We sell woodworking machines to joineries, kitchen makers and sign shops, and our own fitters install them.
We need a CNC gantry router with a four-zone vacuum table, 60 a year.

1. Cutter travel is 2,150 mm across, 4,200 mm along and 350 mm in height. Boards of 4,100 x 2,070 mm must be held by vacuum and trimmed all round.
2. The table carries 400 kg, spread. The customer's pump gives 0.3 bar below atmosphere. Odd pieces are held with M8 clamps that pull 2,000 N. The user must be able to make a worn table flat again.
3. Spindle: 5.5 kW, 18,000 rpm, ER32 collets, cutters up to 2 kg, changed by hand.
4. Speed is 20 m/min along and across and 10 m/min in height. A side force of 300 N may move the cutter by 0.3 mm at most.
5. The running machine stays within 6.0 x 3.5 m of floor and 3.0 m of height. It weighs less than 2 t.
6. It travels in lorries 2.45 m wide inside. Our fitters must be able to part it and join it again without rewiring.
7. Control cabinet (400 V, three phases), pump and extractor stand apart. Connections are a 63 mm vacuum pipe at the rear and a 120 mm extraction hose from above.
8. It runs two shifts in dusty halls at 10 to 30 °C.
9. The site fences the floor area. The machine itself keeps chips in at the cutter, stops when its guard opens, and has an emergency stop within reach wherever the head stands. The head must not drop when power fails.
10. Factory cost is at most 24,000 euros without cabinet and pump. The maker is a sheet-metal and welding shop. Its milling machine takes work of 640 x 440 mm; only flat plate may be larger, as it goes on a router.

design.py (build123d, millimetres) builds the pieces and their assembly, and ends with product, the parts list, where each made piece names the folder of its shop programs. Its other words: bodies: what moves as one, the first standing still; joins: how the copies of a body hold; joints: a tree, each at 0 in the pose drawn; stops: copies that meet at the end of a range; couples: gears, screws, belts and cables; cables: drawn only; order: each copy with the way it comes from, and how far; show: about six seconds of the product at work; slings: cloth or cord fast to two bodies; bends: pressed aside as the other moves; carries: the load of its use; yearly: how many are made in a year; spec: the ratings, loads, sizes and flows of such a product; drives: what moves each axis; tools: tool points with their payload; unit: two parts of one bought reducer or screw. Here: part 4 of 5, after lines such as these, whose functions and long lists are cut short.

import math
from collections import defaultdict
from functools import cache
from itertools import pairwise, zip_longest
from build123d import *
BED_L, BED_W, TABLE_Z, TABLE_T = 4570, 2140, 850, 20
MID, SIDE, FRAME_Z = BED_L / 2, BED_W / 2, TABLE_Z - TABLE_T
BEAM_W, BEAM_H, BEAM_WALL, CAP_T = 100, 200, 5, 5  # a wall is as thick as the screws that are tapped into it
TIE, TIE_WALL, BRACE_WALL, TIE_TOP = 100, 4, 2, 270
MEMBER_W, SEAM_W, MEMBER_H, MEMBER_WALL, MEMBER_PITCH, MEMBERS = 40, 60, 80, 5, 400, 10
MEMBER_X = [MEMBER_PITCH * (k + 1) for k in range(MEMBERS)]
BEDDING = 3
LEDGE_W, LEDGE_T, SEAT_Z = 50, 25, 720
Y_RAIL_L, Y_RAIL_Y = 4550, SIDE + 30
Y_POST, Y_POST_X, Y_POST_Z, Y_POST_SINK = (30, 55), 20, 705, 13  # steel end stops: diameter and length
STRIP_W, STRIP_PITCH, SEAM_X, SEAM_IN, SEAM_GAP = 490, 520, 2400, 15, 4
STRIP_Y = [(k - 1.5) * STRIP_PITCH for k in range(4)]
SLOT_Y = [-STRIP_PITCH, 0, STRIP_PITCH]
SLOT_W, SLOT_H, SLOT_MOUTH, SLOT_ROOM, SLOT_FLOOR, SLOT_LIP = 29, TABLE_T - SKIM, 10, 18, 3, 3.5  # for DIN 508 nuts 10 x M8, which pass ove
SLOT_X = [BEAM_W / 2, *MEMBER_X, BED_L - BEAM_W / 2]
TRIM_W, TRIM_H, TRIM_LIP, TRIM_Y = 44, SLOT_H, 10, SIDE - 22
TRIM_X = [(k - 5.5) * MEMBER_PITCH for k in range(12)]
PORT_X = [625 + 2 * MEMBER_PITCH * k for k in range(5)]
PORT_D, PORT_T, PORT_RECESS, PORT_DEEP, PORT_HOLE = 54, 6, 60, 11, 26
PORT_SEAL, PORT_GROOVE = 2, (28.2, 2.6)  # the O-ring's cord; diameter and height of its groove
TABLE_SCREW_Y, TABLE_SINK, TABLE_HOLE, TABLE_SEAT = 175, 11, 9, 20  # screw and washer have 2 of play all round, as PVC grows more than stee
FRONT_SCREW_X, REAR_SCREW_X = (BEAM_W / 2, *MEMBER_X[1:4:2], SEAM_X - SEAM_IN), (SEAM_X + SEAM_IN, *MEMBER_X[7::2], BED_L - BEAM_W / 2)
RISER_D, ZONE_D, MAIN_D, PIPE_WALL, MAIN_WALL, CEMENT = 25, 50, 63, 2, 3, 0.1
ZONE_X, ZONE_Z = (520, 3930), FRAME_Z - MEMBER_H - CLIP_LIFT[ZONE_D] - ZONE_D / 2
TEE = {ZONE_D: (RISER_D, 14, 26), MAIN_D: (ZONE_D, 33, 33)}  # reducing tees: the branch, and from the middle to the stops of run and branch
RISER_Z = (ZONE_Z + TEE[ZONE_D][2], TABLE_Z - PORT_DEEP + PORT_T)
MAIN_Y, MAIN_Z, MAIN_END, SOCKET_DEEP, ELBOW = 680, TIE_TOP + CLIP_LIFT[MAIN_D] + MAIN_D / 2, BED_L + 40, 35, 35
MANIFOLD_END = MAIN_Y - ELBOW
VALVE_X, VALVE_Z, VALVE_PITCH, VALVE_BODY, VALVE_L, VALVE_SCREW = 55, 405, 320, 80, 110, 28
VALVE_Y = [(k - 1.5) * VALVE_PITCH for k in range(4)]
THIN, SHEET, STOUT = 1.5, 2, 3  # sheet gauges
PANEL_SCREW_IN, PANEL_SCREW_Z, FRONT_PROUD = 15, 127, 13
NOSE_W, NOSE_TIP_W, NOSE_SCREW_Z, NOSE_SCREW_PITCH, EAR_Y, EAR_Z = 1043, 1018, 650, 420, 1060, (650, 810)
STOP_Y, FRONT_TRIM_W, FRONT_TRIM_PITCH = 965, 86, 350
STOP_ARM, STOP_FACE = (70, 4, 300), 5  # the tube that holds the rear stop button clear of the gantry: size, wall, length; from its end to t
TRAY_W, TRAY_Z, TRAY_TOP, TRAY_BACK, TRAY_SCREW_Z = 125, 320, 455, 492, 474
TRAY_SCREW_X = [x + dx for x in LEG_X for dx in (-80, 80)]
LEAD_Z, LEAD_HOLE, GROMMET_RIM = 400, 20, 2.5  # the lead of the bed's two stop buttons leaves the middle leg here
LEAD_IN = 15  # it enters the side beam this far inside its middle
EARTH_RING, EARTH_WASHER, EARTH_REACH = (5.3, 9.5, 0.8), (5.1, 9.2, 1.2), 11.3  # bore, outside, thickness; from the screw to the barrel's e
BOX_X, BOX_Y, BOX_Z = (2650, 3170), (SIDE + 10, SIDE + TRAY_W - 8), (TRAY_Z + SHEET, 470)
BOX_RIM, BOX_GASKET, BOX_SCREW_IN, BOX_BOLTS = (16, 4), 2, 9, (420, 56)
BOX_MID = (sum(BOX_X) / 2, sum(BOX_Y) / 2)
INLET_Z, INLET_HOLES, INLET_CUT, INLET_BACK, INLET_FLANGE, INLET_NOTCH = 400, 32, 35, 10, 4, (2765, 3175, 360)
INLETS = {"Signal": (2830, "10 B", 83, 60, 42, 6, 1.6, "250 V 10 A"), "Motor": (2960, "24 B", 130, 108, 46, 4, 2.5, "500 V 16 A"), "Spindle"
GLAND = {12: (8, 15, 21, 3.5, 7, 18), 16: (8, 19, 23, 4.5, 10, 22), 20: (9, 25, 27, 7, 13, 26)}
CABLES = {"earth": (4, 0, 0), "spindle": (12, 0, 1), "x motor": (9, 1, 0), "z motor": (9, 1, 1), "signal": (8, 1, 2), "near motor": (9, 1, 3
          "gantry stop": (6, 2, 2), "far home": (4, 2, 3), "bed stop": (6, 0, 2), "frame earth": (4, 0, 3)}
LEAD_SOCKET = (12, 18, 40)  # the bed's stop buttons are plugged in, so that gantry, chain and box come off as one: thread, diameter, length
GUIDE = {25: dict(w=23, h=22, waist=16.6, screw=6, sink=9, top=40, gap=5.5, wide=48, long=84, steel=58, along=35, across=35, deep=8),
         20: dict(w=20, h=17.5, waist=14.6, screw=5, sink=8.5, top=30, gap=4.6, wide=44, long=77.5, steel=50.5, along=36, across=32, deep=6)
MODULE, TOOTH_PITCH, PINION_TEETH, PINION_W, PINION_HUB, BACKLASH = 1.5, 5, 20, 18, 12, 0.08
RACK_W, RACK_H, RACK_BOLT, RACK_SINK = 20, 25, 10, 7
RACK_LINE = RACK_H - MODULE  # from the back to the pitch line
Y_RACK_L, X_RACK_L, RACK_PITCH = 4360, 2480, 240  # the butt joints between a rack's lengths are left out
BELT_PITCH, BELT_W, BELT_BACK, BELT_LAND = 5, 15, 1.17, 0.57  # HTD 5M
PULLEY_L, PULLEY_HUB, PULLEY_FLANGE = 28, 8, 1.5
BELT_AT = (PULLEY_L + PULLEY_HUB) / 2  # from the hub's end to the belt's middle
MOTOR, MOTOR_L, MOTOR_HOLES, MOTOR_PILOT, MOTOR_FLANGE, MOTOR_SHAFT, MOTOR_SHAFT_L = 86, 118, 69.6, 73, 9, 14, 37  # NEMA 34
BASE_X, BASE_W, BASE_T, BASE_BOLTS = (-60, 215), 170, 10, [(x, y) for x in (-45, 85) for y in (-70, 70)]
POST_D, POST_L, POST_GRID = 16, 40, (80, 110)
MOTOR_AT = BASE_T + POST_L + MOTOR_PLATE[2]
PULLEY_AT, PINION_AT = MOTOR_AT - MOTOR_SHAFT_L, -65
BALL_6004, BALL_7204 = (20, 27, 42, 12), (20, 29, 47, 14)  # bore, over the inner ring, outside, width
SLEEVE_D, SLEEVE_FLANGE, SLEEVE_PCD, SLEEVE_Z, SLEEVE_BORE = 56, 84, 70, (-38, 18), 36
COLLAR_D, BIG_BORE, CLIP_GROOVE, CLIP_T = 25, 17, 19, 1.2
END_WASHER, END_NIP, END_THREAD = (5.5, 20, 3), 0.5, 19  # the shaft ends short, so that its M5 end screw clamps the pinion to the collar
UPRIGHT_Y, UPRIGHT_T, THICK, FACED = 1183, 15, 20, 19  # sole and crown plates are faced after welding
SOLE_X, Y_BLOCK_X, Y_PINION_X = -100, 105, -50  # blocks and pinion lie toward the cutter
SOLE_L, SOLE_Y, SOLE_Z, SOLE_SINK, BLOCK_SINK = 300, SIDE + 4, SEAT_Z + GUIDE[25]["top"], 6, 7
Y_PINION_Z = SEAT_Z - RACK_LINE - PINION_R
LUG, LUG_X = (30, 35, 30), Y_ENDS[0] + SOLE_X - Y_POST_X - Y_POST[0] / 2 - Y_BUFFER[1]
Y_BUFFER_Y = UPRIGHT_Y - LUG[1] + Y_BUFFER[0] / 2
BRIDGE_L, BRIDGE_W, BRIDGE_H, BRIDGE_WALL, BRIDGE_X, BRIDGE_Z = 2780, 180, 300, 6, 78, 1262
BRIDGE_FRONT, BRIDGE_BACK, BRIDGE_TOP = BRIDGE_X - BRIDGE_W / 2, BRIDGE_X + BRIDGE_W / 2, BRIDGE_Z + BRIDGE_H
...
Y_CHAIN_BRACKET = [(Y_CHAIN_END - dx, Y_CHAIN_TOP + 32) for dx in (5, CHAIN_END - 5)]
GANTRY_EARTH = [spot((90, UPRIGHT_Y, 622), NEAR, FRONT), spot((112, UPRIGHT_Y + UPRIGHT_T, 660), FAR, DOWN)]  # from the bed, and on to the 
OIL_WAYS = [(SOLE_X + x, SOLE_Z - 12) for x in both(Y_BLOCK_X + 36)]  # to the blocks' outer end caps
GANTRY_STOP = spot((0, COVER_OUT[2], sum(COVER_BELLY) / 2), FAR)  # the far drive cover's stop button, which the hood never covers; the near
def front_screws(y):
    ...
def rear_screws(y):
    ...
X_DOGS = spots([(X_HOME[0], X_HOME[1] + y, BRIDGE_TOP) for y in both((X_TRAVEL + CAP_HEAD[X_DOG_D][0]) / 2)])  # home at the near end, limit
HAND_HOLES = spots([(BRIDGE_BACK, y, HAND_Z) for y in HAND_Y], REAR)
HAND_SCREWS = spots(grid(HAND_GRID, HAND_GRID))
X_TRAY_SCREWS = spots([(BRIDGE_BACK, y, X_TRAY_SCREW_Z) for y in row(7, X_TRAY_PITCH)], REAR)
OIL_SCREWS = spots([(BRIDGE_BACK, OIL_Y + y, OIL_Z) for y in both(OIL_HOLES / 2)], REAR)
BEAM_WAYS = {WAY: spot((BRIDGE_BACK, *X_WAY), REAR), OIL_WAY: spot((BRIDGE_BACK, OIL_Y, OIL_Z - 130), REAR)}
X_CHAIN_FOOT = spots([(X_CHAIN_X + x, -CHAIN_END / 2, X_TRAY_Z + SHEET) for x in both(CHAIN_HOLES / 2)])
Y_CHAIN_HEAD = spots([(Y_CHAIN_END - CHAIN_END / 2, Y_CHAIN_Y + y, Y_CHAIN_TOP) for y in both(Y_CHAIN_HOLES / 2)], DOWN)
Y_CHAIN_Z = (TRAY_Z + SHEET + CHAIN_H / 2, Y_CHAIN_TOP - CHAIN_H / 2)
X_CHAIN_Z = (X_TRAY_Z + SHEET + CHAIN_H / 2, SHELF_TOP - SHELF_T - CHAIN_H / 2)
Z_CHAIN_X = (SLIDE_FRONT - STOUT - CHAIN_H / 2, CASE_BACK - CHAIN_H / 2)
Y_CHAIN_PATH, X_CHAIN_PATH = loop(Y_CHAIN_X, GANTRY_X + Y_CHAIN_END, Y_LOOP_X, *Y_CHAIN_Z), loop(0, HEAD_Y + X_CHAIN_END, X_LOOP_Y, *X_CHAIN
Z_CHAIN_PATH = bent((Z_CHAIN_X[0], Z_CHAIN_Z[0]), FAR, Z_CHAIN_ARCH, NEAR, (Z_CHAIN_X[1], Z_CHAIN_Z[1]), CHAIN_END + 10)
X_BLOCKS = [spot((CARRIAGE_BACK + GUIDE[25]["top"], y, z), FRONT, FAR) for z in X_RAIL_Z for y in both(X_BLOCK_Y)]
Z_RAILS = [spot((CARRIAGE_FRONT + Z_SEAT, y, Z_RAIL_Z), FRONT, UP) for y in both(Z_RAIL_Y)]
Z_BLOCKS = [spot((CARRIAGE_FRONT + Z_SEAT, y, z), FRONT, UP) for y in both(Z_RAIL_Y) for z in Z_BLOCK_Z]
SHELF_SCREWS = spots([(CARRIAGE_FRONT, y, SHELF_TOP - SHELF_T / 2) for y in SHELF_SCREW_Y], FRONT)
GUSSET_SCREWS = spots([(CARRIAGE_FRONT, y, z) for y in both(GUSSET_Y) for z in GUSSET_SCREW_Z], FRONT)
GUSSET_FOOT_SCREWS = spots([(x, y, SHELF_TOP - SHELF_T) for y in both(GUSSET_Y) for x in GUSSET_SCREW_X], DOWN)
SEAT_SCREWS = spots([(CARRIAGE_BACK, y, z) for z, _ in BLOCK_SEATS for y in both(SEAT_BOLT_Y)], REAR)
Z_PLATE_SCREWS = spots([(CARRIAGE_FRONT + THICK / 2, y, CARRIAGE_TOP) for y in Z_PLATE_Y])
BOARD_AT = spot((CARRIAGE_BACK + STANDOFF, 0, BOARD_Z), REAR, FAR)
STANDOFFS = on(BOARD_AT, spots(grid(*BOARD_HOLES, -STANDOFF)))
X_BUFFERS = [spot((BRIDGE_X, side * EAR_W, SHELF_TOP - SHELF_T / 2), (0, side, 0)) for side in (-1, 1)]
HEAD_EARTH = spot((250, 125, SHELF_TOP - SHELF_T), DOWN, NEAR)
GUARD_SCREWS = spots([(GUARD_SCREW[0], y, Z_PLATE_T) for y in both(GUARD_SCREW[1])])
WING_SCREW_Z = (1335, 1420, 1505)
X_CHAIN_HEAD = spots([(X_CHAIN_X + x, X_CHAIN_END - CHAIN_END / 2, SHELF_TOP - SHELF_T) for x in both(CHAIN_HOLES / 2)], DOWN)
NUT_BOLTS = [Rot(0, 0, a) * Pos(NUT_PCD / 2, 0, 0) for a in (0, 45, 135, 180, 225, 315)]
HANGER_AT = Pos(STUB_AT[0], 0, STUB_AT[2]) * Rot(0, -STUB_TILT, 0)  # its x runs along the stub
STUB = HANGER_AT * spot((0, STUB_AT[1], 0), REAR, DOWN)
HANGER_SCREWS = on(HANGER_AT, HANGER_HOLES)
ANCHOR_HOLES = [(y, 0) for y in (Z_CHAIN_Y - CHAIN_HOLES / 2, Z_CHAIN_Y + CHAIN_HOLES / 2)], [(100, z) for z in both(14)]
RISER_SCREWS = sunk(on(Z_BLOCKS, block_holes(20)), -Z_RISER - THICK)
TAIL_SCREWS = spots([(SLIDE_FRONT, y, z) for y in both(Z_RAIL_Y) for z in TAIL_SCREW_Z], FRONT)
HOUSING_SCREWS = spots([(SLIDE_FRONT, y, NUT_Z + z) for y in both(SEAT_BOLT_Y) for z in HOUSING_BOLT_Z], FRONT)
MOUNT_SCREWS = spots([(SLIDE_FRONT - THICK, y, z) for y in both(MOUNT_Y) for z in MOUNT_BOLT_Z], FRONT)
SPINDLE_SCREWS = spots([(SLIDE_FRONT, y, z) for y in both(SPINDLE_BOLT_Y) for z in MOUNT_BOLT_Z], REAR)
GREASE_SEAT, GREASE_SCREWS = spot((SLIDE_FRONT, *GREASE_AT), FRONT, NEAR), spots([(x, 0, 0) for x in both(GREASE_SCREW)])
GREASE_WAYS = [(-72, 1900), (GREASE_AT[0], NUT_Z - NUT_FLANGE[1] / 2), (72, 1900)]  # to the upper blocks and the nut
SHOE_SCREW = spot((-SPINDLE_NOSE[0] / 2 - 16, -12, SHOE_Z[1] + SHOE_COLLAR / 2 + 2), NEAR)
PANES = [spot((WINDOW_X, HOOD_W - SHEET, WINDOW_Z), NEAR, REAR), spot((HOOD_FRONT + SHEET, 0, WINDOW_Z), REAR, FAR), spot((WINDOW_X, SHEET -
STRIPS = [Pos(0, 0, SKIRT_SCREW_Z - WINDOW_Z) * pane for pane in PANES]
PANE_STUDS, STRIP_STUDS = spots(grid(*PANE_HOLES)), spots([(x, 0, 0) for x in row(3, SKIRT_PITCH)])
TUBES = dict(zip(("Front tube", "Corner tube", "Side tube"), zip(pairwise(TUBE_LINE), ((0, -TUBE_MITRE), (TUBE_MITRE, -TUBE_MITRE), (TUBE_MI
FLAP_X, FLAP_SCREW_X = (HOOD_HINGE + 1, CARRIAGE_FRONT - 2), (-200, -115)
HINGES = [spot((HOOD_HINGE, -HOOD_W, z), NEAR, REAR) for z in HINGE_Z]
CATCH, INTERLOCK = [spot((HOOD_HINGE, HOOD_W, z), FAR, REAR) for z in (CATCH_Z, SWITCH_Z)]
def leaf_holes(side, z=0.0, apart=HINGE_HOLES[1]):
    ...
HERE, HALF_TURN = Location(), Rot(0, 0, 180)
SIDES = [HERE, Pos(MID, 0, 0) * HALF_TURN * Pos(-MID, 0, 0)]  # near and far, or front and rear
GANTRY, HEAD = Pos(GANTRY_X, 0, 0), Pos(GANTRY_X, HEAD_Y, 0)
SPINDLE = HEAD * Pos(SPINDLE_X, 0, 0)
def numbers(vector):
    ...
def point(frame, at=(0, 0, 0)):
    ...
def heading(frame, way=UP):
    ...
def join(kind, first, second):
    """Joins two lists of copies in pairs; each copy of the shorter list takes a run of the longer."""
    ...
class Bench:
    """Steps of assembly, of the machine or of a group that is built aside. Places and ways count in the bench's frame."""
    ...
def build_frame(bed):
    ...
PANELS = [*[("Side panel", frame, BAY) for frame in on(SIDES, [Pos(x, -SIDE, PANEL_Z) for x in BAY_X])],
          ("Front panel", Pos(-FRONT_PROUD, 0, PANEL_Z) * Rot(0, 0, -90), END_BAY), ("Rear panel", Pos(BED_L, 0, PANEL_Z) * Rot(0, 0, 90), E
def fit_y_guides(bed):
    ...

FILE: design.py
def fit_vacuum(bed):
    """Every branch is cemented into a tee, on the bench. Returns the risers."""
    pipes, risers, valves = [], [], []
    for zone, y in enumerate(STRIP_Y):
        run, clamps = Bench("bed"), [spot((x, y, FRAME_Z - MEMBER_H), DOWN, REAR) for x in MEMBER_X[2::2]]
        length = run.put("Zone end pipe", [spot((ZONE_X[0], y, ZONE_Z), REAR)])
        pipes += length
        for x, clamp in zip_longest(PORT_X, clamps):
            tee, before = run.put("Zone tee", [Pos(x, y, ZONE_Z)], REAR), length
            length = run.put("Zone pipe" if clamp else "Zone end pipe", [spot((x + TEE[ZONE_D][1], y, ZONE_Z), REAR)])
            risers += run.put("Riser pipe", [Pos(x, y, RISER_Z[0])])
            join("glue", tee, before + length + risers[-1:])
            if clamp:
                join("clamp", length, run.put("Zone clamp", [clamp], REAR, 300))
        join("glue", length, run.put("Zone cap", [spot((ZONE_X[1], y, ZONE_Z), FRONT)], REAR))
        bed.add(f"zone {zone + 1}", run, (0, 0, -250), (0, -y, 0), (BED_L, 0, 0))
        bed.button("M4x10", on(clamps, clamp_screws(ZONE_D)))
    main, clamps, start = Bench("bed"), [Pos(x, MAIN_Y, TIE_TOP) for x in (MID, BED_L - TIE / 2)], spot((VALVE_X, -MANIFOLD_END, MAIN_Z), FAR)
    length = main.put("Manifold end", [start])
    join("glue", length, main.put("Manifold cap", [start], NEAR))
    for k, y in enumerate(VALVE_Y, 1):
        tee, before = main.put("Main tee", [Pos(VALVE_X, y, MAIN_Z) * Rot(0, 0, 90)], FAR), length
        length = main.put("Manifold" if k < len(VALVE_Y) else "Manifold end", [spot((VALVE_X, y + TEE[MAIN_D][1], MAIN_Z), FAR)])
        valves += main.unit([("Valve body", None), ("Valve ball", f"valve {k}")], Pos(VALVE_X, y, VALVE_Z), UP)[:1]
        join("glue", tee, before + length + valves[-1:])
    elbow = main.put("Elbow", [Pos(VALVE_X, MAIN_Y, MAIN_Z)], FAR)
    trunk = main.put("Main pipe", [spot((VALVE_X + ELBOW, MAIN_Y, MAIN_Z), REAR)])
    join("clamp", trunk, main.put("Main clamp", clamps, REAR, MID + 100))
    join("glue", elbow, length + trunk)
    bed.add("manifold", main, (0, 0, 10), (-BED_L - 100, 0, 0))
    bed.button("M4x10", on(clamps, clamp_screws(MAIN_D)))
    for k, y in enumerate(VALVE_Y):
        link = bed.lace(f"Zone {k + 1} hose", Pos(0, y, 0))
        join("press", link, [valves[k], pipes[k]])  # the hose only slides on, and its clips squeeze it there
        for place in (Pos(VALVE_X, y, VALVE_Z + VALVE_L / 2 + 8), spot((ZONE_X[0] + SOCKET_DEEP - 20, STRIP_Y[k], ZONE_Z), REAR, DOWN)):
            join("clamp", link, bed.lace("Zone hose clip", place, "opened"))
    return risers


def fit_table(bed, risers):
    bed.put("T slot", [Pos(0, y, FRAME_Z) for y in SLOT_Y])
    trims = on(SIDES, [Pos(MID, -TRIM_Y, FRAME_Z)])
    bed.put("Edge trim", trims)
    bed.button("M5x8", spots([(x, y, FRAME_Z + SLOT_FLOOR) for x in SLOT_X for y in SLOT_Y]) + on(trims, spots([(x, 0, SLOT_FLOOR) for x in TRIM_X])))
    strips = [Pos(0, y, FRAME_Z) for y in STRIP_Y]
    plates = {end: bed.put(f"{end} table plate", strips) for end in ("Front", "Rear")}
    bed.screw("M5x20", bed.washer("Sealing washer", SEALING_WASHER[2], on(strips, sunk(table_screws(FRONT_SCREW_X + REAR_SCREW_X), TABLE_SINK))))
    ports = [(x, y) for y in STRIP_Y for x in PORT_X]
    rings = []
    for k, at in enumerate(ports, 1):
        port = Bench("bed", Pos(*at, TABLE_Z - PORT_DEEP))
        rings += port.put("Port ring", [HERE])
        port.put("Port seal", [Pos(0, 0, PORT_SEAL / 2)], DOWN, 30)
        bed.add(f"port {k}", port, (0, 0, 150))
    join("glue", rings, [plates["Front" if x < SEAM_X else "Rear"][STRIP_Y.index(y)] for x, y in ports])
    shut = [k for k, (x, _) in enumerate(ports) if x != PORT_X[0]]  # one open port feeds a whole field
    join("press", [risers[k] for k in shut], bed.put("Port plug", [Pos(*ports[k], RISER_Z[1]) for k in shut]))
    for end in plates:
        join("press", plates[end], bed.put(f"{end} sealing cord", strips))


STOP_AT, GANTRY_STOP_AT = NOSE_FACE * Pos(0, STOP_Y, SHEET + 1), GANTRY_STOP * Pos(0, 0, 1)
STOP_ARM_AT = spot((BED_L, SIDE - BEAM_W / 2 - LEAD_IN, FRAME_Z - BEAM_H / 2), REAR)
REAR_STOP_AT = STOP_ARM_AT * Pos(0, 0, STOP_ARM[2] + STOP_FACE + 1)

def inlet_box():
    unit = Bench("bed")
    trough = unit.put("Inlet box", [HERE])
    walls = unit.put("Box wall", [HERE], NEAR) + unit.put("Inlet wall", [HERE], FAR)
    rim = unit.put("Box rim", [Pos(*BOX_MID, BOX_Z[1])])
    join("weld", trough, walls + rim)
    join("weld", rim, walls)
    for name, place in GLANDS.items():
        unit.put("Lead socket" if name == "bed stop" else f"Gland M{GLAND_SIZE[name]}", [place], travel=30)
        unit.put(f"Gland nut M{GLAND_SIZE[name]}", [place * Pos(0, 0, -SHEET) * Rot(180, 0, 0)], travel=15)
    for name, place in INLET_AT.items():
        unit.put(f"{name} inlet", [place])
        unit.button("M4x12", on(place, inlet_screws(name, INLET_FLANGE)))
        unit.move(unit.lay("Nut M4", [screw * Rot(180, 0, 0) for screw in on(place, inlet_screws(name, -SHEET))]), (0, -45, 0), (-20, 0, 0), (0, 0, 150))
    return unit


def fit_panels(bed):
    for name, frame, bay in PANELS:
        bed.put(name, [frame], heading(frame, NEAR))
        bed.button("M5x10", on(frame, panel_screws(bay)))
    gems = [spot((-FRONT_PROUD, y, VALVE_Z), FRONT, NEAR) for y in VALVE_Y]
    bed.put("Valve plate", gems)
    bed.button("M5x16", on(gems, spots([(0, y, SHEET) for y in both(VALVE_SCREW)])))
    for k, y in enumerate(VALVE_Y):
        valve = Bench(f"valve {k + 1}", Pos(VALVE_X, y, VALVE_Z), bed.steps)
        valve.put("Valve lever", [HERE], FRONT)
        valve.button("M4x12", [LEVER_FACE])
    nose = Bench("bed")
    join("weld", nose.put("Nose", [HERE]), nose.put("Near nose end", [HERE], NEAR) + nose.put("Far nose end", [HERE], FAR))
    nose.put("Front trim", [NOSE_FACE])
    nose.bolt(4, 10, on(NOSE_FACE, sunk(FRONT_TRIM_SCREWS, -SHEET)), 2 * SHEET)
    nose.stop_button(STOP_AT, 2 * SHEET, "stop head", (80, 0, 0))
    bed.add("nose", nose, (-150, 0, 0))
    bed.button("M5x10", NOSE_SCREWS + spots([(-SHEET, y, z) for y in both(EAR_Y) for z in EAR_Z], FRONT))
    rear = Bench("bed")
    rear.put("Stop plate", [STOP_ARM_AT])
    rear.stop_button(REAR_STOP_AT, SHEET, "rear stop head", (-100, 0, 0))
    bed.add("rear stop", rear, (150, 0, 0))
    bed.button("M4x8", on(STOP_ARM_AT, STOP_SCREWS))
    tray = Bench("bed")
    join("weld", tray.put("Y tray", [HERE]), tray.put("Tray end", [spot((0, SIDE, TRAY_Z), REAR)], UP))
    tray.add("inlet box", inlet_box(), (0, 0, 200))
    tray.bolt(5, 12, BOX_FLOOR, 2 * SHEET)
    tray.bolt(5, 16, tray.earth([TRAY_EARTH]), EARTH_RING[2] + EARTH_WASHER[2] + 2 * SHEET)
    bed.add("tray", tray, (0, 200, 0))
    bed.button("M4x8", spots([(x, SIDE + SHEET, TRAY_SCREW_Z) for x in TRAY_SCREW_X], FAR))
    bed.button("M5x10", bed.earth([FRAME_EARTH]))


def fit_motor(bench, name, place, body, pulley):
    """A motor goes onto its plate, and its pulley onto the keyed shaft; `pulley` is the pulley's name, its place on the shaft and the shaft's turn."""
    shaft = place * pulley[2]
    bench.move(bench.lay(name, [place]) + bench.lay(f"{name} shaft", [shaft], body), heading(place, (0, 0, -80)))
    bench.screw("M6x16", on(place, spots(grid(MOTOR_HOLES, MOTOR_HOLES, -MOTOR_FLANGE), DOWN)))
    bench.key(MOTOR_SHAFT, shaft * Pos(0, 0, MOTOR_SHAFT_L - PULLEY_L / 2), body)
    bench.hub(pulley[0], MOTOR_SHAFT, shaft * pulley[1], PULLEY_HUB / 2 + 1, heading(place), body)


REDUCERS = {"near": GANTRY * spot((Y_PINION_X, -UPRIGHT_Y - UPRIGHT_T, Y_PINION_Z), NEAR, UP), "far": GANTRY * spot((Y_PINION_X, UPRIGHT_Y + UPRIGHT_T, Y_PINION_Z), FAR, UP),
            "cross": HEAD * Pos(X_PINION_X, 0, SHELF_TOP + POST_L)}


def reducer(key, body):
    unit, shaft, rotor = Bench(body, REDUCERS[key]), f"{key} pinion", f"{key} rotor"
    axle = unit.put("Pinion shaft", [HERE], body=shaft)
    rings = unit.bearing(6004, Pos(0, 0, SLEEVE_Z[0]), UP, shaft)
    sleeve = unit.put("Bearing sleeve", [HERE])
    rings = rings + unit.bearing(6004, Pos(0, 0, SLEEVE_Z[1] - BALL_6004[3]), UP, shaft)
    join("glue", sleeve, rings[::2])
    join("press", axle, rings[1::2])
    unit.put("Circlip", [Pos(0, 0, SLEEVE_Z[1])], body=shaft)
    unit.put("Reducer base", [HERE], DOWN)
    unit.screw("M6x16", SLEEVE_BOLTS)
    for d, z in SHAFT_KEYS:
        unit.key(d, Pos(0, 0, z), shaft)
    unit.hub("Pinion", MOTOR_SHAFT, Pos(0, 0, PINION_AT), PINION_W / 2 + 4, DOWN, shaft)
    end = spot((0, 0, PINION_AT - PINION_W / 2), DOWN)
    unit.put("End washer", [end], travel=20, body=shaft)
    unit.screw("M5x20", sunk([end], -END_WASHER[2]), shaft)
    unit.hub("Big pulley", BIG_BORE, Pos(0, 0, PULLEY_AT), PULLEY_HUB / 2 + 1, UP, shaft)
    unit.put("Post", POSTS)
    drive = Bench(body, unit.frame)
    drive.put("Motor plate", [Pos(MOTOR_X, 0, BASE_T + POST_L)])
    fit_motor(drive, "Motor", Pos(MOTOR_X, 0, MOTOR_AT) * Rot(180, 0, 0), rotor, ("Small pulley", Pos(0, 0, MOTOR_SHAFT_L) * Rot(180, 0, 0), HERE))
    unit.add(f"{key} motor", drive, (0, 0, 100))
    unit.lace("Reducer belt", Pos(0, 0, PULLEY_AT + BELT_AT), "wound")  # over the flanges, while the motor plate is still free to move in
    unit.lock("M8x60", sunk(POSTS, BASE_T - MOTOR_AT))
    return unit


def fit_gantry(gantry):
    crowns = []
    for key, side, turn in (("near", -1, HALF_TURN), ("far", 1, HERE)):
        blocks = [Pos(SOLE_X + x, side * Y_RAIL_Y, SEAT_Z) for x in both(Y_BLOCK_X)]
        gantry.put("Y block", blocks, REAR, 800)
        upright, out = Bench("gantry", GANTRY), (0, side, 0)
        wall = upright.put("Side plate", [Pos(0, side * (UPRIGHT_Y + UPRIGHT_T / 2) - UPRIGHT_T / 2, 0)])
        sole = upright.put("Sole plate", [Pos(SOLE_X, side * Y_RAIL_Y, SOLE_Z) * turn], (0, -side, 0))
        lugs = upright.put("Stop lug", [Pos(SOLE_X + x, side * (UPRIGHT_Y - LUG[1] / 2), Y_POST_Z) * turn for x in both(LUG_X - LUG[0] / 2)], (0, -side, 0))
        ribs = [upright.put(f"{end.title()} rib", [Pos(x, side * (UPRIGHT_Y + UPRIGHT_T), 0) * turn], out)[0] for end, (x, _) in RIBS.items()]
        crowns += upright.put("Crown plate", [Pos(BRIDGE_X, 0, CROWN_Z) * turn])
        join("weld", wall, sole + lugs + ribs + crowns[-1:])
        join("weld", crowns[-1:], ribs)
        upright.put("Y buffer", [spot((SOLE_X + end * LUG_X, side * Y_BUFFER_Y, Y_POST_Z), (end, 0, 0)) for end in (-1, 1)], travel=40)
        if side > 0:
            upright.put("Chain bracket", [HERE], NEAR)
            upright.button("M5x10", spots([(x, UPRIGHT_Y - STOUT, z) for x, z in Y_CHAIN_BRACKET], NEAR))
            upright.button("M5x10", upright.earth(GANTRY_EARTH))
        face = SIDE + Y_FLAG[1] + SENSOR_GAP
        upright.sensor(spot((Y_HOME[0], side * face, Y_HOME[1]), out), UPRIGHT_Y - face, True)
        gantry.add(f"{key} upright", upright, (0, side * 200, 0))
        gantry.screw("M6x20", on(blocks, sunk(block_holes(25), SOLE_SINK - FACED)))
    bridge, ends = Bench("gantry", GANTRY), [Pos(BRIDGE_X, 0, 0) * turn for turn in (HALF_TURN, HERE)]
    beam = bridge.put("Gantry beam", [HERE])
    pads = [bridge.put("Beam pad", [end * Pos(0, 0, BRIDGE_Z + BRIDGE_WALL)], heading(end, FAR), 300)[0] for end in ends]
    join("weld", beam, pads + bridge.put("Gantry cap", on(ends, [spot((0, BRIDGE_L / 2 - CAP_T, BRIDGE_Z + BRIDGE_H / 2), FAR)])))
    rails, rack_seat = [spot((X_SEAT, 0, z), FRONT, NEAR) for z in X_RAIL_Z], spot((X_RACK_X + RACK_BOLT, 0, X_RACK_Z - BEDDING), UP, NEAR)
    strips = bridge.put("Rail strip", sunk(rails, BEDDING)) + bridge.put("Rack strip", [rack_seat])
    join("weld", beam, strips + bridge.put("X stop post", on(ends, [Pos(0, X_POST_Y, BRIDGE_TOP)])))
    bridge.pour("X rail bedding", sunk(rails, BEDDING), strips)
    bridge.pour("X rack bedding", [rack_seat], strips[-1:])
    for d, place in BEAM_WAYS.items():
        bridge.grommet(d, BRIDGE_WALL, place, beam[0])
    bridge.put("X rail", rails)
    rack = spot((X_RACK_X + RACK_LINE, 0, X_RACK_Z + RACK_W / 2), UP, NEAR)
    bridge.put("X rack", [rack])
    bridge.screw("M6x25", on(rails, rail_screws(25, X_RAIL_L)) + on(rack, rack_screws(X_RACK_L)))
    bridge.screw(f"M{X_DOG_D}x12", X_DOGS)  # their heads trip the sensor
    gantry.add("beam", bridge, (0, 0, 200))
    join("press", crowns, gantry.put("Dowel", on(ends, spots([(*p, CROWN_Z) for p in CROWN_DOWELS])), DOWN, 380))
    gantry.screw("M12x40", on(ends, spots([(*p, CROWN_Z) for p in CROWN_BOLTS], DOWN)))
    bushes = gantry.lay("Cable bush", on(ends, [Pos(0, WAY_Y, BRIDGE_Z + BRIDGE_WALL + PAD_T)]))
    join("glue", pads, gantry.move(bushes, (0, 0, 150), (200, 0, 0)))  # in through the hand holes
    gantry.put("X tray", [HERE], REAR)
    gantry.put("Oil pump", [Pos(BRIDGE_BACK, OIL_Y, OIL_Z)], REAR)
    gantry.button("M5x10", sunk(X_TRAY_SCREWS, -SHEET) + sunk(OIL_SCREWS, -5))
    for key in ("near", "far"):
        seat = Bench("gantry", REDUCERS[key], gantry.steps)
        seat.add(f"{key} reducer", reducer(key, "gantry"), (-5, 0, 0), (0, 0, 250))
        seat.lock("M8x25", spots([(*p, BASE_T) for p in BASE_BOLTS]))


def ball_screw_unit():
    unit = Bench("carriage", HEAD * Pos(SCREW_X, 0, 0))
    turn, foot, head = Rot(0, 0, belt_layout(*Z_BELT)[2]), FOOT_BLOCK_TOP - BALL_6004[3], HEAD_BLOCK_TOP - HEAD_BLOCK
    screw = unit.move(unit.lay("Ball screw", [turn], "screw") + unit.lay("Ball nut", [Pos(0, 0, NUT_Z)], "slide"), (0, 0, 100))[:1]
    unit.put("Nut housing", [Pos(0, 0, NUT_Z + NUT_HOUSING) * Rot(0, 180, 0)], UP, 400, "slide")
    unit.screw("M6x25", on(Pos(0, 0, NUT_Z - NUT_FLANGE[1]) * Rot(180, 0, 0), NUT_BOLTS), "slide")
    unit.put("Head block", [Pos(0, 0, head)])
    for k in range(2):
        join("press", screw, unit.bearing(7204, Pos(0, 0, SHOULDER_Z + k * BALL_7204[3]), UP, "screw")[1:])
    unit.put("Bearing cap", [Pos(0, 0, BEARING_TOP)])
    unit.screw("M6x16", spots(grid(*CAP_HOLES, BEARING_TOP + CAP_PLATE[2])))
    unit.put("Screw ring", [Pos(0, 0, BEARING_TOP)], body="screw")
    unit.put("Lock nut", [Pos(0, 0, BEARING_TOP + RING_L)], body="screw")
    join("press", screw, unit.bearing(6004, Pos(0, 0, foot), DOWN, "screw")[1:])
    unit.put("Circlip", [Pos(0, 0, foot - CLIP_T)], DOWN, body="screw")
    unit.put("Foot block", [Pos(0, 0, FOOT_BLOCK_TOP - FOOT_BLOCK)], DOWN)
    unit.put("Z buffer", [spot((Z_BUFFER_X, SEAT_BOLT_Y, head), DOWN), spot((Z_BUFFER_X, SEAT_BOLT_Y, FOOT_BLOCK_TOP))], travel=30)
    unit.key(MOTOR_SHAFT, turn * Pos(0, 0, Z_PULLEY_Z + PULLEY_L / 2), "screw")
    unit.hub("Z pulley", MOTOR_SHAFT, turn * Pos(0, 0, Z_PULLEY_Z), PULLEY_HUB / 2 + 1, UP, "screw")
    return unit


def fit_head(carriage):
    carriage.put("X block", X_BLOCKS, NEAR, 1700)
    head = Bench("carriage", HEAD)
    head.put("Carriage plate", [HERE])
    head.put("Shelf", [HERE], REAR)
    head.put("Gusset", [Pos(0, y, 0) for y in both(GUSSET_Y)], REAR, 500)
    head.screw("M6x30", sunk(SHELF_SCREWS + GUSSET_SCREWS, BLOCK_SINK))
    head.screw("M6x20", sunk(GUSSET_FOOT_SCREWS, BLOCK_SINK))
    head.put("Z rail", Z_RAILS)
    head.screw("M5x20", on(Z_RAILS, rail_screws(20, Z_RAIL_L)))
    head.put("Z block", Z_BLOCKS, UP, 600, "slide")
    head.add("ball screw", ball_screw_unit(), (-150, 0, 0))
    head.screw("M8x35", SEAT_SCREWS)
    slide = Bench("slide", HEAD, head.steps)
    slide.put("Riser", [spot((SLIDE_BACK + Z_RISER, y, RISER_MID), FRONT, UP) for y in both(Z_RAIL_Y)])
    slide.put("Nut shim", [spot((SLIDE_BACK + SHIM, 0, NUT_Z), FRONT, UP)])
    slide.put("Slide plate", [HERE], FRONT)
    slide.screw("M5x60", sunk(RISER_SCREWS, RISER_SINK))
    slide.screw("M6x30", sunk(TAIL_SCREWS, RISER_SINK))
    slide.screw("M8x25", sunk(HOUSING_SCREWS, 9))
    slide.put("Grease block", [GREASE_SEAT])
    slide.screw("M5x20", on(GREASE_SEAT, sunk(GREASE_SCREWS, -10)))
    head.sensor(spot((CARRIAGE_FRONT - 1, *Z_HOME), REAR), THICK + 1)
    head.put("Standoff", STANDOFFS)
    head.put("Junction board", [BOARD_AT])
    head.button("M3x6", sunk(STANDOFFS, -STANDOFF - BOARD[2]))
    carriage.add("head", head, (-600, 0, 0))
    carriage.screw("M6x20", sunk(on(X_BLOCKS, block_holes(25)), BLOCK_SINK - THICK))
    carriage.put("X buffer", X_BUFFERS, travel=40)
    carriage.button("M5x10", carriage.earth([HEAD_EARTH]))
    face = BRIDGE_TOP + X_DOG_D + SENSOR_GAP
    carriage.sensor(Pos(*X_HOME, face), SHELF_TOP - face)
    seat = Bench("carriage", REDUCERS["cross"], carriage.steps)
    seat.put("Post", spots([(*p, -POST_L) for p in BASE_BOLTS]))
    seat.add("cross reducer", reducer("cross", "carriage"), (5, 0, 0), (0, 0, 130), (500, 0, 0))
    seat.lock("M8x65", spots([(*p, BASE_T) for p in BASE_BOLTS]))
    drive = Bench("carriage", HEAD)
    drive.put("Z motor plate", [Pos(0, 0, CARRIAGE_TOP)])
    fit_motor(drive, "Brake motor", Pos(Z_MOTOR_X, 0, CARRIAGE_TOP), "z rotor", ("Z pulley", Pos(0, 0, MOTOR_SHAFT_L - PULLEY_L), Rot(0, 0, belt_layout(*Z_BELT)[3])))
    carriage.add("z motor", drive, (0, 0, 300))
    carriage.lace("Z belt", Pos(SCREW_X, 0, Z_PULLEY_Z + BELT_AT), "wound")  # over the flanges, while the motor plate is still free to move in
    carriage.lock("M8x25", sunk(Z_PLATE_SCREWS, -Z_PLATE_T))
    carriage.put("Belt guard", [Pos(0, 0, CARRIAGE_TOP)])
    carriage.button("M4x8", sunk(GUARD_SCREWS, -CARRIAGE_TOP - THIN))


def fit_spindle(slide):
    group, axis = Bench("slide", HEAD), Pos(SPINDLE_X, 0, 0)
    group.unit([("Spindle motor", None), ("Spindle shaft", "spindle")], axis, UP)
    group.put("Spindle plate", [HERE], REAR)
    group.screw("M8x25", sunk(SPINDLE_SCREWS, 9))
    slide.add("spindle", group, (-200, 0, 0))
    slide.screw("M8x35", MOUNT_SCREWS)
    collet = slide.put("Collet", [axis], DOWN, 60, "spindle")
    slide.put("Collet nut", [axis], DOWN, 60, "spindle")
    join("clamp", collet, slide.put("Cutter", [axis], DOWN, 100, "spindle"))
    shoe = Bench("slide", SPINDLE)
    body = shoe.put("Dust shoe", [HERE])
    join("glue", body, shoe.put("Shoe duct", [HERE], FRONT) + shoe.put("Brush", [HERE], DOWN))
    head, tail = shoe.washer("Washer M6", WASHER[6][2], [SHOE_SCREW, SHOE_SCREW * Pos(0, 0, -24) * Rot(180, 0, 0)])
    shoe.screw("M6x35", [head])
    shoe.nut(6, [tail])
    slide.add("shoe", shoe, (0, 0, -210), (-600, 0, 0))
    join("clamp", body, ["Spindle motor-1"])


def fit_anchor(bench, x, z, way):
    """Returns the places of its screws."""
    bench.put("Chain anchor", [spot((x, 0, z + CHAIN_END / 2), REAR)], way)
    return spots([(x + STOUT * (way == REAR), y, z + CHAIN_END / 2 + dz) for y, dz in ANCHOR_HOLES[1]], way)


def fit_covers(gantry, carriage, slide):
    """The corners of the covers are TIG welded along their whole length and dressed round before the coat."""
    for key, side in (("Near", -1), ("Far", 1)):
        cover, y = Bench("gantry", GANTRY), side * (UPRIGHT_Y + UPRIGHT_T / 2)
        join("weld", cover.put(f"{key} cover face", [HERE]), cover.put(f"{key} cover front", [HERE], FRONT, 400) + cover.put(f"{key} cover rear", [HERE], REAR, 400))
        cover.stop_button((HERE if side > 0 else HALF_TURN) * GANTRY_STOP_AT, THIN, f"{key.lower()} stop head", (0, -side * 400, 0))
        gantry.add(f"{key.lower()} cover", cover, (0, side * 400, 0))
        gantry.button("M5x10", front_screws(y) + rear_screws(y))
    case = Bench("carriage", HEAD)
    join("weld", case.put("Case wrap", [HERE]), case.put("Near case side", [HERE], NEAR) + case.put("Far case side", [HERE], FAR))
    hanger = Bench("carriage", HEAD)
    join("weld", hanger.put("Hose hanger", [HANGER_AT]), hanger.put("Hose stub", [STUB]))
    case.add("hanger", hanger, (0, -200, 0))
    case.bolt(5, 12, sunk(HANGER_SCREWS, -STOUT), STOUT + SHEET)
    slide.button("M5x12", fit_anchor(slide, SLIDE_FRONT - STOUT, Z_CHAIN_Z[0], FRONT))
    case.bolt(5, 12, fit_anchor(case, CASE_BACK, Z_CHAIN_Z[1], REAR), STOUT + SHEET)
    carriage.add("case", case, (0, 0, 600))  # no cable passes its walls, so it lifts off
    carriage.button("M5x10", [spot((x, side * CASE_W, z), (0, side, 0)) for side in (-1, 1) for x, z in CASE_SCREWS])


Y_CHAIN_AT, X_CHAIN_AT, Z_CHAIN_AT = spot((0, Y_CHAIN_Y, 0), NEAR), spot((X_CHAIN_X, 0, 0), REAR), spot((0, Z_CHAIN_Y, 0), NEAR)


def fit_chains(bed, gantry, carriage, slide):
    bed.lace("Y chain", Y_CHAIN_AT)
    gantry.lace("X chain", X_CHAIN_AT)
    carriage.lace("Z chain", Z_CHAIN_AT)
    bed.move(bed.lay("Button screw M5x12", sunk(Y_CHAIN_FOOT, -CHAIN_WALL)), (0, 0, 160), (0, 300, 0))  # in between the chain's runs
    bed.nut(5, [place * Rot(180, 0, 0) for place in sunk(Y_CHAIN_FOOT, SHEET)])
    for places, sheet in ((Y_CHAIN_HEAD, STOUT), (X_CHAIN_FOOT, SHEET)):
        gantry.bolt(5, 12, sunk(places, -CHAIN_WALL), CHAIN_WALL + sheet)
    carriage.button("M5x10", sunk(X_CHAIN_HEAD, -CHAIN_WALL))
    for bench, x, z in ((slide, SLIDE_FRONT - STOUT, Z_CHAIN_Z[0]), (carriage, CASE_BACK, Z_CHAIN_Z[1])):
        bench.bolt(5, 12, spots([(x - CHAIN_WALL, y, z + CHAIN_END / 2) for y, _ in ANCHOR_HOLES[0]], FRONT), CHAIN_WALL + STOUT)
    gantry.put("Hand cover", HAND_HOLES, travel=8)  # once the cables are in
    gantry.button("M5x10", on(HAND_HOLES, sunk(HAND_SCREWS, -SHEET)))
    rim = Pos(*BOX_MID, BOX_Z[1] + BOX_RIM[1])
    for name, z in (("Box gasket", 0), ("Box lid", BOX_GASKET)):
        bed.move(bed.lay(name, sunk([rim], -z)), (0, 0, 10), (0, 200, 0))
    bed.button("M4x10", on(rim, spots([(*p, BOX_GASKET + SHEET) for p in LID_SCREWS])))


def fit_hood(carriage):
    hose = carriage.lace("Dust hose", HERE)
    join("press", hose, ["Shoe duct-1", "Hose stub-1"])  # the hose only slides on, and its clips squeeze it there
    join("clamp", hose, carriage.lace("Hose clip", STUB * Pos(0, 0, HOSE_LAP - 22), "opened"))
    join("clamp", hose, carriage.lace("Hose clip", Pos(SPINDLE_X + DUCT_X, 0, DUCT_TOP - HOSE_LAP + 10), "opened", "slide"))
    for name, side in (("Hinge wing", -1), ("Catch wing", 1)):
        wing, inward, y = Bench("carriage", HEAD), (0, -side, 0), side * (HOOD_W - WING_T)
        sheet = wing.put(name, [Pos(0, y - WING_T * (side < 0), 0)])
        wing.put("Wing skirt", [Pos(0, y - side * THIN / 2, 0)], inward)
        wing.put("Wing strip", [Pos(0, y - side * (THIN + SHEET / 2), 0)], inward)
        wing.button("M4x8", spots([(x, y - side * (THIN + SHEET), SKIRT_SCREW_Z) for x in FLAP_SCREW_X], inward))
        carriage.add(name.lower(), wing, (0, side * 100, 0))
        carriage.button("M5x16", spots([(CARRIAGE_FRONT + THICK / 2, side * HOOD_W, z) for z in WING_SCREW_Z], (0, side, 0)))
    setter = Bench("carriage", HEAD * spot((SETTER_AT[0], HOOD_W, SETTER_AT[1]), FAR))
    join("glue", setter.put("Tool setter", [HERE]), setter.put("Magnet", [HERE], DOWN))
    carriage.add("setter", setter, (0, 100, 0))
    join("magnet", sheet, ["Magnet-1"])
    carriage.put("Door magnet", [CATCH])
    carriage.put("Door switch", [INTERLOCK])
    carriage.button("M4x10", on(CATCH, leaf_holes(1, HINGE[2])) + on(INTERLOCK, leaf_holes(1, HINGE[2], SWITCH_HOLES)))
    door = Bench("door", HEAD)
    shell, stile = door.put("Hood door", [HERE]), door.put("Door stile", [HERE], FAR)
    front, corner, side = [door.put(name, [spot(start, UP, end - start)]) for name, ((start, end), _) in TUBES.items()]
    join("weld", shell, stile + side + front)
    join("weld", stile, side)
    join("weld", corner, side + front)
    for pane, strip in zip(PANES, STRIPS):
        join("press", shell, door.put("Stud", sunk(on(pane, PANE_STUDS) + on(strip, STRIP_STUDS), SHEET), heading(pane, DOWN), 30))
    door.put("Pane", PANES, travel=50)
    door.nut(4, door.washer("Washer M4", WASHER[4][2], on(PANES, sunk(PANE_STUDS, -PANE[2]))))
    door.lace("Door skirt", HERE)  # the soft band is buttoned onto its studs
    door.put("Door strip", sunk(STRIPS, -THIN), travel=50)
    door.nut(4, on(STRIPS, sunk(STRIP_STUDS, -THIN - SHEET)))
    door.put("Door pull", [CATCH])
    door.put("Switch magnet", [INTERLOCK])
    door.bolt(4, 12, on(CATCH, leaf_holes(-1, HINGE[2])) + on(INTERLOCK, leaf_holes(-1, HINGE[2], SWITCH_HOLES)), HINGE[2] + SHEET)
    carriage.add("door", door, (-500, 0, 0))
    for hinge in HINGES:
        carriage.unit([("Fixed leaf", None), ("Moving leaf", "door")], hinge, NEAR)
    carriage.button("M4x10", on(HINGES, leaf_holes(1, HINGE[2])))
    Bench("door", HEAD, carriage.steps).button("M4x12", on(HINGES, leaf_holes(-1, HINGE[2])))


def build_machine():
    """Screws of gantry, head and shafts that have no lock washer or self-locking nut go in with thread-locking compound."""
    bed = Bench("bed")
    gantry, carriage, slide = Bench("gantry", GANTRY, bed.steps), Bench("carriage", HEAD, bed.steps), Bench("slide", HEAD, bed.steps)
    build_frame(bed)
    fit_y_guides(bed)
    fit_table(bed, fit_vacuum(bed))
    fit_panels(bed)
    fit_gantry(gantry)
    fit_head(carriage)
    fit_spindle(slide)
    fit_covers(gantry, carriage, slide)
    fit_chains(bed, gantry, carriage, slide)
    fit_hood(carriage)
    return bed.steps


ORDER = build_machine()


# ================================================================ cables and oil lines but for the spindle's
# Each cable is tied to both end links of its chains; the ties are left out
# The pump oils the Y blocks, and the block on the slide greases the ball nut and the upper Z blocks; the others are greased by hand, and their nipples are left out
FRAMES = {"bed": HERE, "gantry": GANTRY, "carriage": HEAD, "slide": HEAD}
# the inlet, the place on its back, and how far behind it the cable turns
PINS = {"far home": ("Signal", -22, 8, 18), "near home": ("Signal", -22, 0, 18), "gantry stop": ("Signal", -10, 8, 28), "signal": ("Signal", 5, 8, 44), "bed stop": ("Signal", 20, 8, 78),
        "far motor": ("Motor", -36, -9, 34), "z motor": ("Motor", -12, -9, 48), "x motor": ("Motor", 12, -9, 62), "near motor": ("Motor", 36, 8, 44),
        "spindle": ("Spindle", -15, 2, 78), "earth": ("Spindle", 20, -12, 40), "frame earth": ("Spindle", 20, 8, 78)}
ROUND_WAY = {"earth": (8, 12), "spindle": (14, -5), "x motor": (3, -15), "z motor": (0, -3), "signal": (-9, 7), "near motor": (-15, -8), "near home": (-18, 2), "stop link": (-8, 16)}  # places in bush and grommet
RISE_Y, INSIDE_BEAM = 1310, X_WAY[1]


def lanes(count, wide):
    """The first cables side by side in a chain, with even gaps."""
    sizes = [d for d, *_ in CABLES.values()][:count]
    gap = (wide - 2 * CHAIN_SIDE - sum(sizes)) / (count + 1)
    return {name: CHAIN_SIDE - wide / 2 + (k + 1) * gap + sum(sizes[:k]) + sizes[k] / 2 for k, name in enumerate(list(CABLES)[:count])}

Y_LANES, X_LANES = lanes(10, Y_CHAIN_W), lanes(5, CHAIN_W)


def run(body, d, corners):
    """Points along straight lengths whose corners are bent at three and a half diameters."""
    corners = [Vector(point(FRAMES[body], c)) for c in corners]
    ways = [(b - a).normalized() for a, b in pairwise(corners)]
    backs = [0, *(3.5 * d * math.tan(math.radians(a.get_angle(b)) / 2) for a, b in pairwise(ways)), 0]
    marks = [(p, way) for k, way in enumerate(ways) for p in (corners[k] + way * backs[k], corners[k + 1] - way * backs[k + 1])]
    return [[body, numbers(p), numbers(way)] for p, way in marks]


def in_chain(body, frame, path, lane):
    """Points in a chain's bend, between the runs that lead in and out."""
    bend = path.edges().filter_by(GeomType.LINE, reverse=True)[0]
    steps = round(bend.length / 130)
    return [[body, point(FRAMES[body] * frame * Pos(0, 0, lane), bend @ (k / steps)), heading(frame, bend % (k / steps))] for k in range(steps + 1)]


def in_box(name):
    """The corners from an inlet's back to the line of a gland."""
    inlet, dx, dz, deep = PINS[name]
    x, y, z, gland = INLETS[inlet][0] + dx, BOX_Y[1] - INLET_BACK, INLET_Z + dz, point(GLANDS[name])
    return [(x, y, z), (x, y - deep, z), (x - 70, y - deep, z), (x - 130, *gland[1:])]


def to_upright(name):
    """From an inlet out of the box, through the Y chain and into the far upright; the last corners are left open."""
    lane = Y_LANES[name]
    y, x = Y_CHAIN_Y + lane, Y_WAY[0] - lane
    laid = run("bed", CABLES[name][0], [*in_box(name), point(GLANDS[name], (0, 0, 50)), (Y_CHAIN_X + 25, y, Y_CHAIN_Z[0]), (Y_CHAIN_X - CHAIN_END, y, Y_CHAIN_Z[0])])
    corners = [(Y_CHAIN_END - CHAIN_END, y, Y_CHAIN_Z[1]), (Y_CHAIN_END + 15, y, Y_CHAIN_Z[1]), (x, y, Y_WAY[1])]
    return laid + in_chain("bed", Y_CHAIN_AT, Y_CHAIN_PATH, -lane), corners, x


def lug(place, ahead=0):
    """The mouth of an earth lug's barrel, or a point ahead of it."""
    return point(place, (EARTH_REACH + ahead, 0, 2))


def to_beam(name):
    laid, corners, x = to_upright(name)
    if name == "earth":  # it starts anew at the upright's second screw
        laid, corners = [], [lug(GANTRY_EARTH[1]), lug(GANTRY_EARTH[1], 25)]
    a, b = ROUND_WAY[name]
    return laid, corners + [(x, RISE_Y + b, corners[-1][2]), (x, RISE_Y + b, 930), (BRIDGE_X + a, RISE_Y + b, 1020), (BRIDGE_X + a, WAY_Y + b, 1160), (BRIDGE_X + a, WAY_Y + b, INSIDE_BEAM + b)]


def to_carriage(name):
    (a, b), (laid, corners) = ROUND_WAY[name], to_beam(name)
    x, y, z = X_CHAIN_X - X_LANES[name], X_WAY[0] + a, INSIDE_BEAM + b
    laid += run("gantry", CABLES[name][0], corners + [(BRIDGE_X + a, y, z), (x, y, z), (x, 160, z), (x, 40, X_CHAIN_Z[0]), (x, -CHAIN_END, X_CHAIN_Z[0])])
    return laid + in_chain("gantry", X_CHAIN_AT, X_CHAIN_PATH, x - X_CHAIN_X), [(x, X_CHAIN_END - CHAIN_END, X_CHAIN_Z[1]), (x, SHELF_WAY[1] + 4, X_CHAIN_Z[1])], (x, SHELF_WAY[1] + 4)


def terminal(name):
    """The corners before a terminal of the junction board, and the terminal."""
    y, z = TERMINALS[name]
    x, out = CARRIAGE_BACK + STANDOFF + BOARD[2] + 4, math.copysign(1, z)
    return [(x, y, BOARD_Z + z + out * 45), (x, y, BOARD_Z + z + out * 4)]


def harness():
    leads, plug = [], MOTOR / 2 + 12

    def lead(d, points, finish="black rubber"):
        leads.append({"d": d, "finish": finish, "through": points})

    laid, corners, (x, y) = to_carriage("spindle")
    laid += run("carriage", 12, [corners[0], (x, Z_CHAIN_Y, X_CHAIN_Z[1]), (Z_CHAIN_X[1], Z_CHAIN_Y, 1760), (Z_CHAIN_X[1], Z_CHAIN_Y, Z_CHAIN_Z[1] + 10)])
    laid += [[body, p, numbers(-Vector(way))] for body, p, way in in_chain("carriage", Z_CHAIN_AT, Z_CHAIN_PATH, 0)[:0:-1]]
    gland = (SPINDLE_X, SPINDLE_W / 2 + 20, SPINDLE_Z[1] + COWL + 5)
    lead(12, laid + run("slide", 12, [(Z_CHAIN_X[0], Z_CHAIN_Y, Z_CHAIN_Z[0] + CHAIN_END), (Z_CHAIN_X[0], Z_CHAIN_Y, Z_CHAIN_Z[0] - 30), (*gland[:2], gland[2] + 70), gland]))
    for name, socket in (("z motor", (Z_MOTOR_X + plug, CARRIAGE_TOP + 20 - MOTOR_L)), ("x motor", (X_PINION_X + MOTOR_X + plug, SHELF_TOP + POST_L + MOTOR_AT + MOTOR_L - 20))):
        laid, corners, (x, y) = to_carriage(name)
        lead(9, laid + run("carriage", 9, corners + [(x, y, socket[1] - 80), (socket[0] + 80, y - 35, socket[1]), (socket[0] + 80, 0, socket[1]), (socket[0], 0, socket[1])]))
    laid, corners, (x, y) = to_carriage("signal")
    lead(8, laid + run("carriage", 8, corners + [(x, y, 1720), (60, 80, 1780), (-45, 70, BOARD_Z + 64), *terminal("signal")]), "grey plastic")
    motor_y, motor_z, sensor_y = UPRIGHT_Y + UPRIGHT_T + MOTOR_AT + MOTOR_L - 20, Y_PINION_Z + MOTOR_X + plug, SIDE + Y_FLAG[1] + SENSOR_GAP + SENSOR_L
    drop_x, drop_y = BRIDGE_X + ROUND_WAY["near motor"][0], ROUND_WAY["near motor"][1]
    for name, ends, finish in (("near motor", [(drop_x, -WAY_Y - drop_y, 1070), (drop_x, -motor_y, motor_z + 70), (Y_PINION_X, -motor_y, motor_z + 70), (Y_PINION_X, -motor_y, motor_z)], "black rubber"),
                               ("near home", [(Y_HOME[0], -WAY_Y, 1100), (Y_HOME[0], -WAY_Y, Y_HOME[1]), (Y_HOME[0], -sensor_y, Y_HOME[1])], "grey plastic")):
        laid, corners = to_beam(name)
        d, (x, _, z) = CABLES[name][0], corners[-1]
        y = -WAY_Y - ROUND_WAY[name][1]
        lead(d, laid + run("gantry", d, corners + [(x, y, z), (x, y, 1150), *ends]), finish)
    laid, corners, x = to_upright("far motor")
    lead(9, laid + run("gantry", 9, corners + [(x, motor_y, Y_WAY[1]), (x, motor_y, motor_z + 70), (Y_PINION_X, motor_y, motor_z + 70), (Y_PINION_X, motor_y, motor_z)]))
    laid, corners, x = to_upright("far home")
    lead(4, laid + run("gantry", 4, corners + [(x, sensor_y + 60, Y_WAY[1]), (x, sensor_y + 60, Y_HOME[1]), (Y_HOME[0], sensor_y + 30, Y_HOME[1]), (Y_HOME[0], sensor_y, Y_HOME[1])]), "grey plastic")
    laid, corners, x = to_upright("gantry stop")
    behind, contacts = [point(GANTRY_STOP_AT, (0, 0, 2 * SHEET - THIN - deep)) for deep in (85, 47)]
    lead(6, laid + run("gantry", 6, corners + [(x, RISE_Y + 25, Y_WAY[1]), (x, RISE_Y + 25, behind[2]), (x, 1415, behind[2]), behind, contacts]), "grey plastic")
    (a, b), high = ROUND_WAY["stop link"], contacts[2] + 10  # from the far button through the beam to the near one, in series
    x, y, z = BRIDGE_X + a, WAY_Y + b, INSIDE_BEAM + b
    lead(6, run("gantry", 6, [(0, contacts[1], high), (0, behind[1], high), (55, 1415, high), (55, RISE_Y + b, high), (55, RISE_Y + b, 930), (x, RISE_Y + b, 1020), (x, y, 1160), (x, y, z),
                              (x, -y, z), (x, -y, 1150), (85, -y, 1070), (85, -y, contacts[2]), (0, -behind[1], contacts[2]), (0, -contacts[1], contacts[2])]), "grey plastic")
    top, (sx, sz), over, under = BRIDGE_TOP + X_DOG_D + SENSOR_GAP + SENSOR_L, SETTER_AT, SHELF_TOP + 22, X_CHAIN_Z[1]
    slack = [(x, HOOD_W + 8, z) for x, z in ((sx, sz + 24), (sx, sz + 60), (sx - 60, sz + 60), (sx - 60, sz + 240), (sx + 40, sz + 240), (sx + 40, sz - 40), (sx + 90, sz - 40), (sx + 90, over))]  # enough to set it on the table, under the cutter
    switch = point(INTERLOCK, (HINGE_HOLES[0], -SWITCH[1] / 2, SWITCH[2] / 2))
    for name, corners in (("x home", [(*X_HOME, top), (*X_HOME, 1712), (-10, 80, 1712), (-30, 60, BOARD_Z - 95), (-49, -30, BOARD_Z - 95)]),
                          ("z home", [(CARRIAGE_FRONT - 1 + SENSOR_L, *Z_HOME), (-15, *Z_HOME), (-15, 70, 1850), (-20, 66, 1700), (-33, 50, BOARD_Z - 72)]),
                          ("brake", [(Z_MOTOR_X, -MOTOR / 2, 1860), (Z_MOTOR_X, -75, 1860), (-30, -75, 1700), (-45, -50, BOARD_Z - 76)]),
                          ("setter", [*slack, (190, 200, over), (190, 200, under), (206, 119, under), (206, 119, 1740), (60, 118, 1760), (-40, 90, BOARD_Z - 82), (-49, 7, BOARD_Z - 82)]),
                          ("door", [switch, (*switch[:2], over + 12), (0, switch[1], over + 12), (178, 205, over + 12), (178, 205, under), (196, 117, under), (196, 117, 1760), (40, 112, 1780), (-50, 100, BOARD_Z - 64)])):
        lead(4, run("carriage", 4, corners + terminal(name)), "grey plastic")
    y, z, socket = SIDE - BEAM_W / 2, FRAME_Z - BEAM_H / 2, GLANDS["bed stop"]
    # The front button is wired to the rear one, in series, and that one to the socket
    lead(6, run("bed", 6, [point(STOP_AT, (0, 0, -47)), point(STOP_AT, (0, 0, -62)), (-12, y - LEAD_IN, z - 3.5), point(REAR_STOP_AT, (0, -3.5, SHEET - 47))]), "grey plastic")
    lead(6, run("bed", 6, [point(REAR_STOP_AT, (0, 3.5, SHEET - 47)), (MID + 200, y - LEAD_IN, z + 3.5), (MID, y, z + 3.5), (MID, y, LEAD_Z), (MID, SIDE + 25, LEAD_Z),
                           (EARTH_X, SIDE + 25, LEAD_Z), point(socket, (0, 0, 80)), point(socket, (0, 0, LEAD_SOCKET[2]))]), "grey plastic")
    lead(6, run("bed", 6, [*in_box("bed stop"), point(socket, (0, 0, -GLAND[LEAD_SOCKET[0]][0]))]), "grey plastic")
    pin = (INLETS["Spindle"][0] + 32, BOX_Y[1] - INLET_BACK, INLET_Z - 10)
    lead(4, run("bed", 4, [pin, (pin[0], pin[1] - 20, pin[2]), lug(TRAY_EARTH, 25), lug(TRAY_EARTH)]), "green plastic")
    gland, wall = point(GLANDS["frame earth"], (0, 0, 60)), SIDE + SHEET + 3
    lead(4, run("bed", 4, [*in_box("frame earth"), gland, (EARTH_X, wall, gland[2]), (EARTH_X, wall, EARTH_Z - 60), lug(FRAME_EARTH, 20), lug(FRAME_EARTH)]), "green plastic")
    laid, corners, _ = to_upright("earth")
    (x, _, z), y = lug(GANTRY_EARTH[0], 30), corners[0][1]
    lead(4, laid + run("gantry", 4, [*corners[:2], (x, y, z), lug(GANTRY_EARTH[0], 30), lug(GANTRY_EARTH[0])]), "green plastic")
    laid, corners, (x, _) = to_carriage("earth")
    lead(4, laid + run("carriage", 4, [corners[0], (x, 40, X_CHAIN_Z[1]), lug(HEAD_EARTH, 25), lug(HEAD_EARTH)]), "green plastic")
    for side in (-1, 1):
        for end, (x, z) in zip((-1, 1), OIL_WAYS):
            y, level, way = OIL_Y + 3 * side, OIL_Z - 130 + 3 * end, (BRIDGE_X + 5 + 5 * end, side * (WAY_Y - 18 * end))
            inside = [(BRIDGE_X + 45 - 5 * end, y, level), (BRIDGE_X + 45 - 5 * end, way[1], level), (*way, level), (*way, 1160)]
            below = [(x, side * 1235, 1000)] if end > 0 else [(way[0], side * 1335, 1020), (x + 20, side * 1290, 930), (x, side * 1235, 850)]
            block = [(x, side * 1235, z), (x, side * (Y_RAIL_Y + GUIDE[25]["wide"] / 2 - 0.7), z)]
            lead(4, run("gantry", 4, [(BRIDGE_BACK + 42 - 3 * end, y, OIL_Z - 95), (BRIDGE_BACK + 42 - 3 * end, y, level), *inside, *below, *block]), "white plastic")
    for outlet, (y, z) in zip(row(len(GREASE_WAYS), 18), GREASE_WAYS):
        start = (SLIDE_FRONT - 15, GREASE_AT[0] + outlet, GREASE_AT[1] - GREASE_BLOCK[1] / 2)
        ends = [(start[0], y, z), (CARRIAGE_FRONT - 18, y, z), (CARRIAGE_FRONT - 18, y, Z_BLOCK_Z[1] + GUIDE[20]["long"] / 2)] if outlet else [(SCREW_X - math.sqrt(NUT_FLANGE[0] ** 2 / 4 - y ** 2), y, z)]
        lead(4, run("slide", 4, [start, (*start[:2], z), *ends]), "white plastic")
    return leads


# ================================================================ what each piece is
GREY, BLUE, BLACK = "#9a9a98 paint", "#3c3c8c paint", "black plastic"
STEEL, DC01, ALLOY, PVC = "mild steel S235", "steel DC01", "aluminium 6061-T6", "PVC"


def made(material, finish, *names, **more):
    return {name: {"folder": name.lower().replace(" ", "_"), "material": material, "finish": finish, **more} for name in names}


def bought(what, material, finish, grams=None, *threads, **more):
    return {"bought": what, "material": material, "finish": finish, **({"grams": round(grams, 1)} if grams else {}), **({"threads": list(threads)} if threads else {}), **more}


def thread(place, d, length, male=False, pitch=None):
    """It runs from a place against the place's z."""
    return {"male": male, "d": d, "pitch": pitch or PITCH[d], "from": point(place), "to": point(place, (0, 0, -length))}


def guide(axis, size, length, rating, rail_grams, block_grams):
    what = f"profile rail and carriage {size}, standard, {length} long, {rating} kN"
    return {f"{axis} rail": bought(what, "bearing steel 100Cr6", "steel", rail_grams * length),
            f"{axis} block": bought(what, "bearing steel 100Cr6", "steel", block_grams, *[thread(p, GUIDE[size]["screw"], GUIDE[size]["deep"]) for p in block_holes(size)])}


def pulley(teeth, d):
    return bought(f"timing pulley HTD 5M, {teeth} teeth, for a {BELT_W} belt, keyed bore {d}", ALLOY, "aluminium", None, thread(spot((d / 2 + 8, 0, PULLEY_HUB / 2 + 1), REAR), 4, 5.7))


def belt(teeth):
    return bought(f"timing belt round-tooth 5 mm, {BELT_W} wide, endless, {teeth * BELT_PITCH} long, {teeth} teeth", "rubber", "black rubber", flexible=True)


def buffer(size):
    return bought("rubber buffer {} x {} on a steel base, stud M{} x {}".format(*size), "rubber", "black rubber", None, thread(HERE, *size[2:], True))


def cable_chain(path, finish, wide=CHAIN_W):
    return bought(f"cable chain {CHAIN_H} x {wide}, {CHAIN_H - 2 * CHAIN_BAR} x {wide - 2 * CHAIN_SIDE} inside, with end links, {path.length:.0f} long", "PA6", finish, flexible=True)


MOTOR_NAME = "closed-loop stepper motor NEMA 34, 86 x 118, keyed shaft 14, 8.5 N m, 6 A, 1000-line encoder"
SPINDLE_NAME, VALVE_NAME = "air-cooled spindle motor 5.5 kW, 400 V, 12 A, 18000 rpm, ER32, with thermal switch", "PVC ball valve 50 with mounting pad"
SCREW_NAME, STOP_NAME = f"ball screw and nut {SCREW_D} x {SCREW_LEAD}, thread {SHOULDER_Z - FOOT_BLOCK_TOP:.0f} long, 29 kN", "emergency stop button 22 mm, 40 mm head, twist release, 2 NC"
